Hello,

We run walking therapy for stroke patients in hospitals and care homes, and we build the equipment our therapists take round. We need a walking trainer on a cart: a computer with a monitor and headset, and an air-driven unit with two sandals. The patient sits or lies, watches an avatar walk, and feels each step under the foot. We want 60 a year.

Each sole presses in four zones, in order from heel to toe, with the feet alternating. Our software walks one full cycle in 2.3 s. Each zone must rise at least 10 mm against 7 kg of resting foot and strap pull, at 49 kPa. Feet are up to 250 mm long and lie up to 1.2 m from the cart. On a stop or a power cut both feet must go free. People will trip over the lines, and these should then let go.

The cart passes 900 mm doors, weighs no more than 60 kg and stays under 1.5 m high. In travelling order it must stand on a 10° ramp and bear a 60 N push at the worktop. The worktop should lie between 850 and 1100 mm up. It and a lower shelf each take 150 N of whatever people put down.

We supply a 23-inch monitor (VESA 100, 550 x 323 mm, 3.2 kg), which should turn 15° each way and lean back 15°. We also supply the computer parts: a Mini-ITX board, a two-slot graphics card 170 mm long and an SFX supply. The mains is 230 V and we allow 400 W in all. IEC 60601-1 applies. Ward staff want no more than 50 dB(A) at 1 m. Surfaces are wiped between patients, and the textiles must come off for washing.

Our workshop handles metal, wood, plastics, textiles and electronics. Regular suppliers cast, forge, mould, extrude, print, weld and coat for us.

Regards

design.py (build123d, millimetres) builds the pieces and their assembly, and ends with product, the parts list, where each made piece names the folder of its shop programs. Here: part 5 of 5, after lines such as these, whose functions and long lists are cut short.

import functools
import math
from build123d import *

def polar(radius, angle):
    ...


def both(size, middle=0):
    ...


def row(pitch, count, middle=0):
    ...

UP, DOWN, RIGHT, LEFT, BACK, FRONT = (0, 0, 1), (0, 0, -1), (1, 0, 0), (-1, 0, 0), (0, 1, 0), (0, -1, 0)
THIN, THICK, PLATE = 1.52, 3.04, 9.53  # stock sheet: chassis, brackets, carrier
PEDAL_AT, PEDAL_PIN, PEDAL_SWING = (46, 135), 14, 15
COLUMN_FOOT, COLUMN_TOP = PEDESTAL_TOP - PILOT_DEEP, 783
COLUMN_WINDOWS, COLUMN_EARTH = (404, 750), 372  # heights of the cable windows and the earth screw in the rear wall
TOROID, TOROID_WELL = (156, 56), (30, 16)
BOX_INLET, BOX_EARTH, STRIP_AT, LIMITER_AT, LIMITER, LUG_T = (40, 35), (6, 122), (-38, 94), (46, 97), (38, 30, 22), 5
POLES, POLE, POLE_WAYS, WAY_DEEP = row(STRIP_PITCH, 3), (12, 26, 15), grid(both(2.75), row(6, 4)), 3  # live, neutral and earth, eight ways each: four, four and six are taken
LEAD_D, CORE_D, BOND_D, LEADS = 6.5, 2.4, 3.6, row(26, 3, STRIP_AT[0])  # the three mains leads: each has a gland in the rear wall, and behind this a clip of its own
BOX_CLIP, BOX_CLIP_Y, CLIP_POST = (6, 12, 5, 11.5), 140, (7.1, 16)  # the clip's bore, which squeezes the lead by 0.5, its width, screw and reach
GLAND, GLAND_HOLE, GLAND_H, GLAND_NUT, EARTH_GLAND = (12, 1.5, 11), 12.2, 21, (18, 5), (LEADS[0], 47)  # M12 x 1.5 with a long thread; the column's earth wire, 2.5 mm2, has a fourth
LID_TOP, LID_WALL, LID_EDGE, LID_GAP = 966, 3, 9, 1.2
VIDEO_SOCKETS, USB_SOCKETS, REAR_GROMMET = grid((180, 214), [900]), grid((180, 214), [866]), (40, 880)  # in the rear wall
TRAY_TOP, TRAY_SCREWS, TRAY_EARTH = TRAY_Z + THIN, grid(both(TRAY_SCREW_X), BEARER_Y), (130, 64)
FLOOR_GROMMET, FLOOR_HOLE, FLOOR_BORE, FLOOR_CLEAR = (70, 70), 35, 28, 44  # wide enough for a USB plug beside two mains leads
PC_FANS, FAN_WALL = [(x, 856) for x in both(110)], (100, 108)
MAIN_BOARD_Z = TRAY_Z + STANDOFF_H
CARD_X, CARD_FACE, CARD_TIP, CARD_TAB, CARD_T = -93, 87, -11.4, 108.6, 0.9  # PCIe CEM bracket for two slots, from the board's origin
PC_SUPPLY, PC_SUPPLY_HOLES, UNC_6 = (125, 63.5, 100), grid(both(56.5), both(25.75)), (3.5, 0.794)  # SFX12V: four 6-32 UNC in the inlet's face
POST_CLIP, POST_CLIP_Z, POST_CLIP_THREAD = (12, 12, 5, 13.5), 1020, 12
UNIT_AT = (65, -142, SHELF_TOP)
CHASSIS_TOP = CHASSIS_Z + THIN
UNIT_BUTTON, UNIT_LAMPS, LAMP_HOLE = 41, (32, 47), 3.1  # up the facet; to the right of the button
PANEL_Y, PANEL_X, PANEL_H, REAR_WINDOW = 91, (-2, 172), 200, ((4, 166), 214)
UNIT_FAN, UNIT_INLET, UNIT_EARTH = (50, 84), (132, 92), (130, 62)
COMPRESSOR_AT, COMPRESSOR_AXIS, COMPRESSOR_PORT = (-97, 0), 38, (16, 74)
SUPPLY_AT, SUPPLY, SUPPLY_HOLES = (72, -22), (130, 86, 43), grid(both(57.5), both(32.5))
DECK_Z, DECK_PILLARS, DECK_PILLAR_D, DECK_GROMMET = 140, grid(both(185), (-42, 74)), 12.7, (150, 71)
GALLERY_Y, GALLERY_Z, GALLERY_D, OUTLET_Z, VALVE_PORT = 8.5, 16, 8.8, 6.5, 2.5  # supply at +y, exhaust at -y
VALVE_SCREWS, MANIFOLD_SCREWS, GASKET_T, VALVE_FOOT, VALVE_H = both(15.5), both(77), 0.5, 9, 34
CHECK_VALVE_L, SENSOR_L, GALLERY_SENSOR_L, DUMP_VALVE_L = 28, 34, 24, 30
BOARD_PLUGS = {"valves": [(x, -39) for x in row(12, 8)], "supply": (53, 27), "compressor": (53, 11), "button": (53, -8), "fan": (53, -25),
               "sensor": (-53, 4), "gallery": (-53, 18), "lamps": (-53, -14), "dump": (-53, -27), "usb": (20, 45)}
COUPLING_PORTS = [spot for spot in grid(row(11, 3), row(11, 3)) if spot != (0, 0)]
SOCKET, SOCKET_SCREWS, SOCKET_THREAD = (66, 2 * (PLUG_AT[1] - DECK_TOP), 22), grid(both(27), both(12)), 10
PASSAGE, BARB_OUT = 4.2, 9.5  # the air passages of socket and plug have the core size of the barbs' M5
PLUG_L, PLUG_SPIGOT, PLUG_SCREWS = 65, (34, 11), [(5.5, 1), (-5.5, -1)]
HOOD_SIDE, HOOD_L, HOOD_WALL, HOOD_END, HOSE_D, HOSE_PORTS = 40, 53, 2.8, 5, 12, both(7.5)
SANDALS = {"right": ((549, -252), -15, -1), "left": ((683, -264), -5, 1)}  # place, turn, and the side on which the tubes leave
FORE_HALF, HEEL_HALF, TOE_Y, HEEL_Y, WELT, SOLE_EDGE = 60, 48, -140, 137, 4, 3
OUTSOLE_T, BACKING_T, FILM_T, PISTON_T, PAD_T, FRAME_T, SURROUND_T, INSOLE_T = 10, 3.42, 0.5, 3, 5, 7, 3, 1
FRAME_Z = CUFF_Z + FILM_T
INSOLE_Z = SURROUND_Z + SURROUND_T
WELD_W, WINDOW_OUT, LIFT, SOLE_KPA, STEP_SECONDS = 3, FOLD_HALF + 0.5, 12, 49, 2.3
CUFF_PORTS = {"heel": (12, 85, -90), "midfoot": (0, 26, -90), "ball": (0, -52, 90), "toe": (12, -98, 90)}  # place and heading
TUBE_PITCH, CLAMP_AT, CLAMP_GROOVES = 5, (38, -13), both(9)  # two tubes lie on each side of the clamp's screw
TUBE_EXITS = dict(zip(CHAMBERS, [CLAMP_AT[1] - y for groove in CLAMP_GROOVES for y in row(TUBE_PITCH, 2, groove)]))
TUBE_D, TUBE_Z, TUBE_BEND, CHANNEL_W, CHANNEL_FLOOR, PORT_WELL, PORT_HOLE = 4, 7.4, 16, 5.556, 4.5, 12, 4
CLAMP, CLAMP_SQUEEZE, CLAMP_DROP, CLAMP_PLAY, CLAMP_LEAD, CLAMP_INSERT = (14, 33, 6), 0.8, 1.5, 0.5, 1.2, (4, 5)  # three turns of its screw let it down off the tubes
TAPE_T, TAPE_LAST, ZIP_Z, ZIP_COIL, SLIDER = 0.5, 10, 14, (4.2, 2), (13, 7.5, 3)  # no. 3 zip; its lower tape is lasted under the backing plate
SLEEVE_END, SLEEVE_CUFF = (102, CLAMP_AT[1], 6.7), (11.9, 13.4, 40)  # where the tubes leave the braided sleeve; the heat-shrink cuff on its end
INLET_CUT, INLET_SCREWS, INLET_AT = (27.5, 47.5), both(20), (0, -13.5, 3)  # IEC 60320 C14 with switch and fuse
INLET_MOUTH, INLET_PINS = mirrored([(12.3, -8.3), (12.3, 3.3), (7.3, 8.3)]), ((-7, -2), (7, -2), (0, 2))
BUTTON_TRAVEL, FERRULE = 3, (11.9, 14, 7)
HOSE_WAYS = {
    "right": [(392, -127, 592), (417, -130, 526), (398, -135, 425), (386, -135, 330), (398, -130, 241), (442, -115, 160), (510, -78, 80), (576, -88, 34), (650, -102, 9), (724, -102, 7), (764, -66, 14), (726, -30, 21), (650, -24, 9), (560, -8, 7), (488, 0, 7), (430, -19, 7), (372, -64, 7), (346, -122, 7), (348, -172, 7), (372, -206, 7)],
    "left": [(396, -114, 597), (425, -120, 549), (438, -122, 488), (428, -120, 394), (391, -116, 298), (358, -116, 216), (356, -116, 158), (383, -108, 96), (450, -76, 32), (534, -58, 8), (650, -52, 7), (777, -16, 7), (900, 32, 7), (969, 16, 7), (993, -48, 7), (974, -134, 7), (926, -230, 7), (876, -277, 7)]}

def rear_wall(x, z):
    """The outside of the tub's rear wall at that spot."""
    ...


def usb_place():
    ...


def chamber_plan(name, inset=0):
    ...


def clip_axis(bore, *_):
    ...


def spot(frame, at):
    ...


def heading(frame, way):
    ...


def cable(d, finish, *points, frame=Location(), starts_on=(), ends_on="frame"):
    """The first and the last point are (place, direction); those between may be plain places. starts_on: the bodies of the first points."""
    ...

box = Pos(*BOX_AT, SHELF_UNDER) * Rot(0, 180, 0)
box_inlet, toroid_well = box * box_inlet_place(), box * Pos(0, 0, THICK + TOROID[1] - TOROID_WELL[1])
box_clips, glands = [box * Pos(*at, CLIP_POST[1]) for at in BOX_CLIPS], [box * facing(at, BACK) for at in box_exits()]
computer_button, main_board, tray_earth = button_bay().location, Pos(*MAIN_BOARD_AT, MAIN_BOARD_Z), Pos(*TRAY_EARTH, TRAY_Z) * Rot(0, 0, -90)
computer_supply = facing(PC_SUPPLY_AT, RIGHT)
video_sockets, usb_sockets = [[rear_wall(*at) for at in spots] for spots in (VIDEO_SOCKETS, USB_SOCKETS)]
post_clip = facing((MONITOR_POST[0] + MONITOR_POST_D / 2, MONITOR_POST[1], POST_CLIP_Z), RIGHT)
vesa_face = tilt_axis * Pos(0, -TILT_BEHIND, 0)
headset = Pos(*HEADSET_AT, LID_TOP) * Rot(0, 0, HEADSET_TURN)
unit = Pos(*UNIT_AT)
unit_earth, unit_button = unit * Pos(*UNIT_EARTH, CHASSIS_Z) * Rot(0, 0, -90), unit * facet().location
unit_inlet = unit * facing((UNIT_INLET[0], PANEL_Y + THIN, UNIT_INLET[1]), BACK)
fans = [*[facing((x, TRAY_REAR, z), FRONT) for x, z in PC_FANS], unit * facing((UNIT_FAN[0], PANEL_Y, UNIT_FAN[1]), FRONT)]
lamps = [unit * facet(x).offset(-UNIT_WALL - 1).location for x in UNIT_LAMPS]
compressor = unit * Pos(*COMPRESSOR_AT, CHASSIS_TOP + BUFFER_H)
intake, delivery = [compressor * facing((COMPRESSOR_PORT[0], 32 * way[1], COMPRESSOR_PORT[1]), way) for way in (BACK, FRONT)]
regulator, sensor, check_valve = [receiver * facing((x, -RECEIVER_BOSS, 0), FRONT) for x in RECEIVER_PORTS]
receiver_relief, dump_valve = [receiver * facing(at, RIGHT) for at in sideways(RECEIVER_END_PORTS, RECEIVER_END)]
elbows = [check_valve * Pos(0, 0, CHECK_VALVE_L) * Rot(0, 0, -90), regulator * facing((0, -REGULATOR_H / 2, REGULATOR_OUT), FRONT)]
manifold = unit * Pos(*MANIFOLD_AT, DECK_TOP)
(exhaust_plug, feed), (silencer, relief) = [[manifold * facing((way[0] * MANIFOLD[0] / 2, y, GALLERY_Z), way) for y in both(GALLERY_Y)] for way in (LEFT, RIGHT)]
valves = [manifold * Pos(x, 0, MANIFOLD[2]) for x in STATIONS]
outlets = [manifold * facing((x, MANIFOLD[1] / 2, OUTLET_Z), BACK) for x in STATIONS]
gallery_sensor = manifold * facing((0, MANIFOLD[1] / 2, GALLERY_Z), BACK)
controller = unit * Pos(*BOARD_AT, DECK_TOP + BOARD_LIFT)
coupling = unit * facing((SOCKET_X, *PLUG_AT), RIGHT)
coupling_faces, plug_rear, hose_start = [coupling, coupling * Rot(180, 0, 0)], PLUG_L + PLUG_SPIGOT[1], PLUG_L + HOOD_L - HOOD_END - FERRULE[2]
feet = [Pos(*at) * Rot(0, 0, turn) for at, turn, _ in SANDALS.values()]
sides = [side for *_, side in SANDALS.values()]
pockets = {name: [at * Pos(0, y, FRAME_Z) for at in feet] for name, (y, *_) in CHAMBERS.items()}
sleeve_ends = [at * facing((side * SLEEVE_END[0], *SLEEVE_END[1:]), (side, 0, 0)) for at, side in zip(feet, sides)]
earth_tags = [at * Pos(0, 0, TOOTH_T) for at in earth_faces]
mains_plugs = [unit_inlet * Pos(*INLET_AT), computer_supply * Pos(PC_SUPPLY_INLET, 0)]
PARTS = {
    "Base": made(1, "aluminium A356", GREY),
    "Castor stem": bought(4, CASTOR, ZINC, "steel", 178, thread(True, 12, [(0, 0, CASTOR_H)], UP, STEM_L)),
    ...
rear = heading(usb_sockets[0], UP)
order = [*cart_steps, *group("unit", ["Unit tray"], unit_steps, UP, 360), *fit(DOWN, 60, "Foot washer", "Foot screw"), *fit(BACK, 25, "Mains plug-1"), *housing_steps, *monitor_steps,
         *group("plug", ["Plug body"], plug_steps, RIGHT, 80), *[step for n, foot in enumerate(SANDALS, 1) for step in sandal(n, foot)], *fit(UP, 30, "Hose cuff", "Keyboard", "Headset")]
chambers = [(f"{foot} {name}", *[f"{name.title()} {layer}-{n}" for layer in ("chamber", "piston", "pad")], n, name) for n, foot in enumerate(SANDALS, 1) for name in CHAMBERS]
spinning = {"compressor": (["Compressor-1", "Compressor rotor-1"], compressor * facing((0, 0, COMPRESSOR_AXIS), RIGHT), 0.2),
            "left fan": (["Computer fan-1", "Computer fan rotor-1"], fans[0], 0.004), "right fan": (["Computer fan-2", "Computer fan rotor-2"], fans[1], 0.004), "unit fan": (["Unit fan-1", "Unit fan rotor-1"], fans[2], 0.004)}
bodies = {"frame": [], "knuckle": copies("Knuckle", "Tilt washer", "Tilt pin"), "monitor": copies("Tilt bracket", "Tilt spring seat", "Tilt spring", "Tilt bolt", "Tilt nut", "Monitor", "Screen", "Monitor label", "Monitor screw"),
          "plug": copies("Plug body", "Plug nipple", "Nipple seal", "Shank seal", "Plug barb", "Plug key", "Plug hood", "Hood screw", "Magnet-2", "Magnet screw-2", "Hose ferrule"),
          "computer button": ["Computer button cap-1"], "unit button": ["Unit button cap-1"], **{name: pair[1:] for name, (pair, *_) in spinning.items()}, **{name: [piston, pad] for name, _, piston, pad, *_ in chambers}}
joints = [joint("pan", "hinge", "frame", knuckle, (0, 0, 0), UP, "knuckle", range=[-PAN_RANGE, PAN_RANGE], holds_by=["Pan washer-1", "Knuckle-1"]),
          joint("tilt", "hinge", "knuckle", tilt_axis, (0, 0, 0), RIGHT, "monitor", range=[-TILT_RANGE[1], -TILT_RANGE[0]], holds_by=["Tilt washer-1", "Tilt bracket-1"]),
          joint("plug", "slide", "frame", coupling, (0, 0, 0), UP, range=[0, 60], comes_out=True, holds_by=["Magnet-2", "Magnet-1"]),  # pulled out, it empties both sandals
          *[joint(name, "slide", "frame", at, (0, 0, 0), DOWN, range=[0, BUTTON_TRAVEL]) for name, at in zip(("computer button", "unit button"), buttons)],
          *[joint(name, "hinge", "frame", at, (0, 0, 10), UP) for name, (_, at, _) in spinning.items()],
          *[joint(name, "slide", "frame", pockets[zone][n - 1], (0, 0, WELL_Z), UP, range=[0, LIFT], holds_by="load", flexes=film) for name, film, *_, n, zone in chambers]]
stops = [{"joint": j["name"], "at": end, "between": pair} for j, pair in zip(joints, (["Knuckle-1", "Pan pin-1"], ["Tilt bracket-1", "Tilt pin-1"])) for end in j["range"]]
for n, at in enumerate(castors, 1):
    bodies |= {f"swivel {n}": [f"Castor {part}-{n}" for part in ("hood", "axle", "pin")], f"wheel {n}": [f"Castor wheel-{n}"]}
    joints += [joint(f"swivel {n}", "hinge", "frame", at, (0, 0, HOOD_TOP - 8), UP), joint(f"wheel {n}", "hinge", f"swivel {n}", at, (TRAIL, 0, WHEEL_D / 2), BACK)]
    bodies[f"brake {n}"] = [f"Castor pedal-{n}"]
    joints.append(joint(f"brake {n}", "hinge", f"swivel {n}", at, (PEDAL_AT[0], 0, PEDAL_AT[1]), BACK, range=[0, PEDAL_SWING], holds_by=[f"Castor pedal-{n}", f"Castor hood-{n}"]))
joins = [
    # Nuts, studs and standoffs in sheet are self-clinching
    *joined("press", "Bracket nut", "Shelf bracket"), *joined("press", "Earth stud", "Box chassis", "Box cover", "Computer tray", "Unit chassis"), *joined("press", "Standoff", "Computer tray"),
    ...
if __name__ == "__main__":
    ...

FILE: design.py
    # Rails
    #   230 V: inlet with switch and a T4 A fuse in the box, through the inrush limiter (15 A at most) to the 600 VA transformer; from its terminals three leads to computer, monitor and pneumatic unit, whose inlet has a T2 A fuse.
    #     Each of these leads is gripped by its gland and its clip, and its three cores go each to a way of its own in the terminals.
    #   Earth: each inlet's earth pin to the stud of its chassis; from the box's terminals a wire each to the box's cover and the column, and the leads carry it on to the computer's tray and the monitor.
    #     Each earth point has a screw or stud of its own, and a serrated washer on a bare spot.
    #   12 V, 25 A: computer supply, to main board and graphics card; the main board feeds two fans, the button's light and the two USB sockets, of which one feeds the headset and one is free.
    #   24 V, 8.4 A: the unit's supply, to the controller. Its 16 A relay feeds compressor and valves, and the unit's button carries only the relay's coil, 17 mA.
    #     The button drops the relay, which vents all chambers and the receiver. The controller reads button and contact, and after a stop pulls the relay in again only on a start command.
    #     compressor 3.1 A: a fast 5 A fuse and its own MOSFET, which is only ever fully on or off; valves 8 x 85 mA: a small MOSFET and a flyback diode each; dump valve 85 mA: shut while the relay is in;
    #     fan 0.1 A: straight from the rail. All together 4 A in use, and 7.2 A at most.
    #     Supply, compressor, button and fan each have a plug that fits no other socket of the controller.
    #     An amplifier reads the compressor's shunt, 0.4 V an ampere. At 6.25 A (a stalled motor, a shorted lead) a comparator turns the MOSFET off within microseconds, and stays latched until the controller has dropped the relay.
    #     On that trip, on over 4.5 A for half a second, and on current that flows while the MOSFET should be off, the controller switches the compressor off, then drops the relay and lights the fault lamp.
    #     The compressor ramps up against the empty receiver, and then runs on at the speed that holds the receiver's pressure; a relief valve limits that to 1.2 bar.
    #     It never dwells under 1500 rpm, which keeps it clear of its buffers' resonance: where a soft step needs less air, it pauses.
    #     The regulator limits the chambers to 0.49 bar, and a second relief valve to 0.6; for a softer step the controller holds the receiver lower.
    #   5 V, 0.1 A: regulator on the controller, for microcontroller, watchdog, the two lamps and the sensors of receiver and gallery, which read full scale when unplugged; USB comes in through a TVS array and an isolator.
    #     Each chamber draws the gallery down for a moment as it fills, which shows a kinked hose, a stuck valve or a leak.
    wire = lambda d, finish, *points, **more: cable(d, finish + " rubber", *points, **more)
    inlet_tab = lambda inlet, k: (spot(inlet, (INLET_PINS[k][0], INLET_AT[1] + INLET_PINS[k][1], -30)), heading(inlet, DOWN))
    tag = lambda n, sense: (spot(earth_tags[n - 1], (15, 0, 2.2)), heading(earth_tags[n - 1], (sense, 0, 0)))
    into = lambda end: (end[0], [-c for c in end[1]])
    in_box, in_unit = lambda *at: spot(box, at), lambda *at: spot(unit, at)
    way_at = lambda k, n, z: in_box(STRIP_AT[0] + POLES[k] + POLE_WAYS[n][0], STRIP_AT[1] + POLE_WAYS[n][1], z)
    pole = lambda k, n: (way_at(k, n, THICK + POLE[2] - WAY_DEEP), UP)
    winding = lambda angle: (in_box(*polar(TOROID[0] / 2 - 1, angle), 44), heading(box, (*polar(1, angle), 0)))
    limiter = lambda x: (in_box(LIMITER_AT[0] + x, LIMITER_AT[1], THICK + LIMITER[2] - 1), UP)
    plug_at = lambda x, y: (spot(controller, (x, y, 10)), DOWN)
    port_at = lambda x, z: (spot(main_board, (x, 84, z)), FRONT)
    card_port = lambda z: (spot(main_board, (CARD_X, CARD_FACE - 0.5, z)), BACK)
    inside, outside = lambda at: (spot(at, (0, 0, -21.5)), heading(at, UP)), lambda at: (spot(at, (0, 0, -6.5)), heading(at, UP))
    from_supply = lambda x, y: (spot(computer_supply, (x, y, 1 - PC_SUPPLY[2])), LEFT)
    to_plug = lambda at: (spot(at, (0, 0, 42)), heading(at, DOWN))
    socket_at = lambda x: (spot(vesa_face, (x, -11, -73)), heading(vesa_face, UP))
    terminal = lambda k: (in_unit(SUPPLY_AT[0] + SUPPLY[0] / 2 - 9, SUPPLY_AT[1] + row(9.5, 7)[k], CHASSIS_TOP + 17.5), DOWN)
    through_deck = lambda u, v: (in_unit(DECK_GROMMET[0] + u, DECK_GROMMET[1] + v, DECK_Z), UP)
    through_floor = lambda u, v: [((FLOOR_GROMMET[0] + u, FLOOR_GROMMET[1] + v, z), UP) for z in (COLUMN_TOP, TRAY_TOP + 6)]
    through_clip = lambda at, size, u, v: [(spot(at, (u - size[3], y, clip_axis(*size) + v)), heading(at, BACK)) for y in both(size[1] / 2 + 2)]
    through_gland = lambda at: [(spot(at, (0, 0, z)), BACK) for z in (-GLAND[2], GLAND_H + 2)]
    sheath_end = lambda n, u=0, v=0: spot(box_clips[n], (u - BOX_CLIP[3], -BOX_CLIP[1], clip_axis(*BOX_CLIP) + v))
    from_box = lambda n: [(sheath_end(n), BACK), *through_gland(glands[n])]
    up_column = lambda x: [(-66 + 2 * x, 182 + 3 * x, 400), (-22 + x, 172 + 2 * x, 402), (x, 100, COLUMN_WINDOWS[0]), ((x, 34, COLUMN_WINDOWS[0]), FRONT), ((x, 0, COLUMN_WINDOWS[0] + 30), UP), ((x, 0, COLUMN_WINDOWS[1] - 30), UP),
                           ((x, 34, COLUMN_WINDOWS[1]), BACK), (26 + x, 62 - x, 752), *through_floor(x, -x)]
    # The headset's twin lead is over 3 m long; what isn't in use lies coiled behind the monitor
    spare_lead = lambda more: [(180 + (75 + more) * u, 200 + (40 + more) * v, LID_TOP + 3 + 0.68 * k) for k in range(55) for u, v in [polar(1, 45 * k + 180)]]
    to_headset = lambda more: [*spare_lead(more), (100, 240 + more, 1002), (20, 240 + more, 990), *[((x - more, 228 + more, LID_TOP + 3), LEFT) for x in (-60, -150)], ((-194 - more, 228 + more, 1000), UP), (spot(headset, (52 - more, 94, 62)), FRONT)]
    cables = [
        wire(2.4, "brown", inlet_tab(box_inlet, 1), in_box(26, 116, 44), in_box(32, 101, 38), limiter(-12)),
        wire(2.4, "brown", into(limiter(12)), in_box(58, 92, 38), in_box(54, 74, 44), into(winding(52))),
        wire(2.4, "blue", inlet_tab(box_inlet, 0), in_box(20, 118, 32), in_box(18, 96, 42), into(winding(77))),
        wire(2.4, "yellow", inlet_tab(box_inlet, 2), in_box(26, 116, 36), in_box(13, 96, 26), in_box(7, 95, 10), tag(1, -1)),
        wire(2.4, "yellow", tag(1, 1), in_box(3, 94, 9), in_box(-3, 86, 24), in_box(-12, 85, 30), pole(2, 1)),
        wire(2.4, "yellow", tag(2, 1), in_box(-40, 118, 57), in_box(-68, 110, 54), in_box(-62, 94, 50), in_box(-30, 88, 46), pole(2, 0)),  # long enough to take the cover off
        wire(BOND_D, "yellow", into(pole(2, 2)), in_box(-30, 98, 46), in_box(-58, 126, 48), *through_gland(glands[-1]), (-66, 164, 373), (-48, 146, 373), (-44, 60, 373), (-30, 36, 372), tag(5, -1)),
        *[wire(2.4, colour, winding(angle), way_at(k, 0, 38), pole(k, 0)) for k, (colour, angle) in enumerate((("brown", 132), ("blue", 118)))],
        *[wire(CORE_D, colour, (sheath_end(n, *polar(1.4, 30 + 120 * k)), FRONT), in_box((x + STRIP_AT[0] + POLES[k]) / 2, 114 - 2 * n, 30 + 3 * n + k), pole(k, way))
          for n, (x, way) in enumerate(zip(LEADS, (6, 7, 5))) for k, colour in enumerate(("brown", "blue", "yellow"))],
        wire(LEAD_D, "black", *from_box(0), *up_column(-3.6), (60, 110, 862), (42, 190, 880), (spot(rear_wall(*REAR_GROMMET), (0, 0, 0)), rear), (36, 284, 910), (30, 280, 962), (28, 236, 974),
             *through_clip(post_clip, POST_CLIP, -2.6, 0), (44, 168, 1062), (88, 112, 1044), (120, 62, 1010), (133, 30, 1024), socket_at(-62), ends_on="monitor"),
        wire(LEAD_D, "black", *from_box(1), (-94, 180, 399), *up_column(3.6), (100, 62, 846), (190, 50, 850), (240, 18, 840), to_plug(mains_plugs[1])),
        wire(LEAD_D, "black", *from_box(2), (-112, 190, 404), (-40, 202, 424), (70, 164, 468), (164, 96, 524), (195, 36, 546), to_plug(mains_plugs[0])),
        wire(4.5, "dark grey", (in_unit(usb_place()[0], PANEL_Y + 4, usb_place()[1]), BACK), (138, 0, 640), (70, 48, 656), (14, 48, 690), (10, 52, 730), (44, 78, 754), *through_floor(5, 6), (60, 96, 832), (24, 96, 826), port_at(50, 14)),
        *[wire(4.5, "dark grey", into(port_at(x, 14)), (x - 20, 104, 834), (90, 130 + x, 858), (at.position.X - 14, 150 + x, 864), inside(at)) for x, at in zip((34, 18), usb_sockets)],
        *[wire(5, "black", card_port(z), (-116, 104, MAIN_BOARD_Z + z + 4), (0, 70 + z, 896), (at.position.X - 34, 90 + z, 900), inside(at)) for z, at in zip((84, 66), video_sockets)],
        wire(5, "black", outside(video_sockets[1]), (208, 292, 906), (150, 312, 940), (70, 280, 968), (36, 238, 976), *through_clip(post_clip, POST_CLIP, 3.3, 0), (56, 178, 1068), (118, 118, 1048), (158, 62, 1010), (168, 30, 1024), socket_at(-28), ends_on="monitor"),
        wire(4.5, "black", outside(video_sockets[0]), (176, 282, 908), (146, 286, 950), (114, 254, 974), *to_headset(0)),
        wire(4, "black", outside(usb_sockets[0]), (174, 288, 880), (140, 292, 948), (108, 256, 974), *to_headset(5)),
        wire(9, "black", from_supply(-52, 14), (30, -102, 862), (-14, -104, 858), (spot(main_board, (16, -78, 13)), DOWN)),
        wire(6, "black", from_supply(-40, 22), (30, -88, 876), (-50, -88, 936), (-112, -88, 946), (spot(main_board, (-92, -62, 113)), DOWN)),
        wire(2.4, "yellow", tag(3, 1), (130, 36, 804), (130, 28, 814), (spot(computer_supply, (PC_SUPPLY[0] / 2 - 1, -14, -36)), FRONT)),
        *[wire(3, "black", (spot(at, (0, 39, 20)), UP), (x, 190, 914), (x / 2, 110, 914), (x / 8 - 10, 40, 868), (spot(main_board, (x / 8 + 30, 54, 1)), DOWN)) for at, (x, _) in zip(fans, PC_FANS)],
        wire(3, "black", (spot(computer_button, (0, 0, -35)), heading(computer_button, DOWN)), (-188, -140, 854), (-160, -120, 850), (-100, -115, 846), (spot(main_board, (-40, -78, 1)), DOWN)),

        *[wire(2.4, colour, inlet_tab(unit_inlet, pin), in_unit(UNIT_INLET[0] + INLET_PINS[pin][0], 36, 100), in_unit(130, terminal(k)[0][1] - UNIT_AT[1] + 3, 76), terminal(k)) for colour, pin, k in (("brown", 1, 6), ("blue", 0, 5))],
        wire(2.4, "yellow", inlet_tab(unit_inlet, 2), in_unit(132, 46, 92), in_unit(130, 34, 56), in_unit(130, 34, 36), tag(4, -1)),
        wire(2.4, "yellow", tag(4, 1), in_unit(138, 34, 31), in_unit(150, 22, 46), in_unit(140, -6, 62), terminal(4)),
        wire(5, "red", into(terminal(1)), in_unit(140, -26, 88), in_unit(156, 48, 112), through_deck(3.4, -1), (in_unit(154, 70, 204), UP), (in_unit(136, 71, 222), LEFT), plug_at(*BOARD_PLUGS["supply"])),
        wire(4, "red", (spot(compressor, (-20, 0, COMPRESSOR_AXIS + 30)), UP), in_unit(-108, -20, 128), in_unit(-40, -42, 126), in_unit(60, 10, 122), in_unit(136, 56, 120), through_deck(-3.2, -2.4), in_unit(146, 66, 204), in_unit(132, 58, 222), plug_at(*BOARD_PLUGS["compressor"])),
        wire(3, "black", (spot(fans[2], (39, 30, 12)), RIGHT), in_unit(110, 76, 121), in_unit(140, 75, 124), through_deck(-1, 4), in_unit(146, 66, 200), in_unit(134, 28, 218), plug_at(*BOARD_PLUGS["fan"])),
        wire(3, "black", (spot(sensor, (0, 0, SENSOR_L - 1)), FRONT), in_unit(-104, -78, 198), in_unit(-80, -64, 216), in_unit(-24, -26, 216), in_unit(2, 36, 220), plug_at(*BOARD_PLUGS["sensor"])),
        wire(3, "black", (spot(gallery_sensor, (0, 0, GALLERY_SENSOR_L - 1)), BACK), in_unit(42, -8, 168), in_unit(14, -10, 186), in_unit(2, -4, 214), in_unit(4, 44, 228), plug_at(*BOARD_PLUGS["gallery"])),
        wire(2.5, "black", (spot(dump_valve, (0, 9, DUMP_VALVE_L - 8)), UP), in_unit(0, 30, 220), in_unit(10, 20, 216), plug_at(*BOARD_PLUGS["dump"])),
        # The wires of button and lamps have loops, so that the cover lifts far enough to unplug them
        wire(3, "red", (spot(unit_button, (0, 0, -35)), heading(unit_button, DOWN)), in_unit(-14, -8, 228), in_unit(-44, 8, 254), in_unit(-100, 26, 258), in_unit(-100, 72, 258), in_unit(0, 76, 254), in_unit(96, 48, 240), plug_at(*BOARD_PLUGS["button"])),
        *[wire(1.2, colour, (spot(at, (u, 0, -3)), heading(at, DOWN)), in_unit(x + 8 + u, -22, 238), *[in_unit(*at, 258 + pin + u) for at in ((110, -10), (160, 20), (130, 56))], in_unit(34, 32 + pin + u, 236), plug_at(BOARD_PLUGS["lamps"][0], BOARD_PLUGS["lamps"][1] + pin + u))
          for at, x, pin in zip(lamps, UNIT_LAMPS, both(2.5)) for colour, u in zip(("red", "black"), both(1.25))],
        *[wire(2.5, "black", (spot(at, (0, 10, VALVE_H - 6)), BACK), spot(at, (0, 26, VALVE_H + 2)), spot(controller, (x, y - 12, 22)), plug_at(x, y)) for at, (x, y) in zip(valves, BOARD_PLUGS["valves"])],

        cable(6, "blue plastic", (spot(delivery, (0, 0, 4)), FRONT), (spot(delivery, (0, 0, 19)), FRONT), (spot(elbows[0], (52, 0, 14)), UP), (spot(elbows[0], (6, 0, 14)), UP)),
        cable(6, "blue plastic", (spot(elbows[1], (6, 0, 14)), RIGHT), (spot(feed, (0, 0, 4)), RIGHT))]

    # Eight 4 x 2.5 tubes: from the manifold to the socket, from the plug's barbs into the two sleeves, and out of these to the chambers.
    # The four tubes run on unbroken through each sleeve, where they aren't drawn
    for at, k in zip(outlets, (7, 4, 6, 1, 5, 3, 0, 2)):
        u, v = COUPLING_PORTS[k]
        (x, _, z), barb = spot(at, (0, 0, 0)), spot(coupling, (u, v, -SOCKET[2] - BARB_OUT))
        cables.append(cable(TUBE_D, "clear", (spot(at, (0, 0, 4)), BACK), (spot(at, (0, 0, 18)), BACK), (x + 2, barb[1] - 14, (z + 3 * barb[2]) / 4), ((x + 20, *barb[1:]), RIGHT), (barb, RIGHT)))
        sleeve = HOSE_PORTS[(u, v) > (0, 0)]
        cables.append(cable(TUBE_D, "clear", ((u, v, plug_rear + BARB_OUT), UP), ((sleeve + (u - sleeve) / 5, v / 5, hose_start), UP), frame=coupling, starts_on=["plug"] * 2))
    for foot, at, side, sleeve, end in zip(SANDALS, feet, sides, HOSE_PORTS, sleeve_ends):
        cables.append(cable(HOSE_D, "black rubber", (spot(coupling, (sleeve, 0, hose_start)), RIGHT), (spot(coupling, (sleeve, 0, PLUG_L + HOOD_L + 2)), RIGHT), *HOSE_WAYS[foot],
                            (spot(end, (0, 0, SLEEVE_CUFF[2] + 2)), heading(end, DOWN)), (spot(end, (0, 0, 0)), heading(end, DOWN)), starts_on=["plug"] * 2))
        for (zone, (x, y, turn)), (u, v) in zip(CUFF_PORTS.items(), ((2.2, 2.2), (2.2, -2.2), (-2.2, 2.2), (-2.2, -2.2))):
            (along, across), exit_y, out = polar(1, turn), TUBE_EXITS[zone], (side, 0, 0)
            squeezed = OUTSOLE_T - (TUBE_D - CLAMP_SQUEEZE) / 2
            bend = [((side * x, exit_y - across * TUBE_BEND, TUBE_Z), (0, across, 0)), ((side * (x + TUBE_BEND), exit_y, squeezed), out)]
            cables.append(cable(TUBE_D, "clear", ((side * (x + 11 * along), y + 11 * across, TUBE_Z), (side * along, across, 0)), *bend, *[((side * at_x, exit_y, squeezed), out) for at_x in both(CLAMP[0] / 2 - 2, CLAMP_AT[0])],
                                ((side * (FORE_HALF - TAPE_LAST + 4), exit_y, TUBE_Z), out), ((side * (FORE_HALF + WELT), exit_y, TUBE_Z), out), ((side * SLEEVE_END[0], SLEEVE_END[1] + u, SLEEVE_END[2] + v), out), frame=at))

    def chamber_newtons(name):
        return round(chamber_plan(name).area * SOLE_KPA / 1000)

    # Heel to toe under one foot, then the other; each chamber stays full for two beats
    beats = [name for name, *_ in chambers]
    gait = [{"move": {**{name: LIFT * (name in (beats[k % 8], beats[(k - 1) % 8 if k else 0])) for name in beats}, **{name: 135 * (k + 1) for name in spinning}}, "seconds": round(STEP_SECONDS / 8, 2), "steady": True} for k in range(16)]
    product = {
        "name": "Walking trainer cart with pneumatic sandals",
        "yearly": 60,
        "pieces": {name: entry if "bought" in entry else {"folder": name.lower().replace(" ", "_"), **entry} for name, (_, entry) in PARTS.items()},
        "bodies": bodies,
        "joins": joins,
        "joints": joints,
        "stops": stops,
        "bends": [[f"Insole cover-{n}", layer] for *_, piston, pad, n, _ in chambers for layer in (piston, pad)],
        "drives": [*[{"joint": name, "by": [film, piston], "rated": chamber_newtons(zone), "peak": chamber_newtons(zone), "speed": 40} for name, film, piston, *_, zone in chambers],
                   *[{"joint": name, "by": pair, "rated": torque, "peak": 2 * torque, "speed": 18000} for name, (pair, _, torque) in spinning.items()]],
        "tools": [{"on": pad, "at": spot(pockets[zone][n - 1], (0, 0, INSOLE_Z - FRAME_Z)), "payload_kg": 7} for *_, pad, n, zone in chambers],  # a resting foot and the pull of its straps
        "cables": cables,
        "order": order,
        "carries": [{"on": ["Lid-1"], "newtons": 150}, {"on": ["Shelf-1"], "newtons": 150}],
        "spec": {"grams": 48500,
                 "volts": 230, "watts": 400, "mates": [["Tilt bracket-1", "VESA 100"]],
                 "flows": [{"of": "air", "bar": SOLE_KPA / 100, "in": spot(manifold, (-70, GALLERY_Y, GALLERY_Z)), "out": spot(valves[-1], (0, GALLERY_Y, -2)), "bore": 2},
                           {"of": "air", "bar": SOLE_KPA / 100, "in": spot(coupling, (*COUPLING_PORTS[0], -SOCKET[2] - 8)), "out": spot(coupling, (*COUPLING_PORTS[0], plug_rear + 8)), "bore": 1.9}]},
        "show": [{"move": {"pan": -15, "tilt": -14, "swivel 1": 40, "swivel 2": 40, "swivel 3": 40, "swivel 4": 40}, "seconds": 0.7},
                 {"move": {"pan": 10, "tilt": -6, **{f"brake {n}": PEDAL_SWING for n in range(1, 5)}, "unit button": BUTTON_TRAVEL}, "seconds": 0.7}, {"light": True, "seconds": 0.1}, *gait],
    }
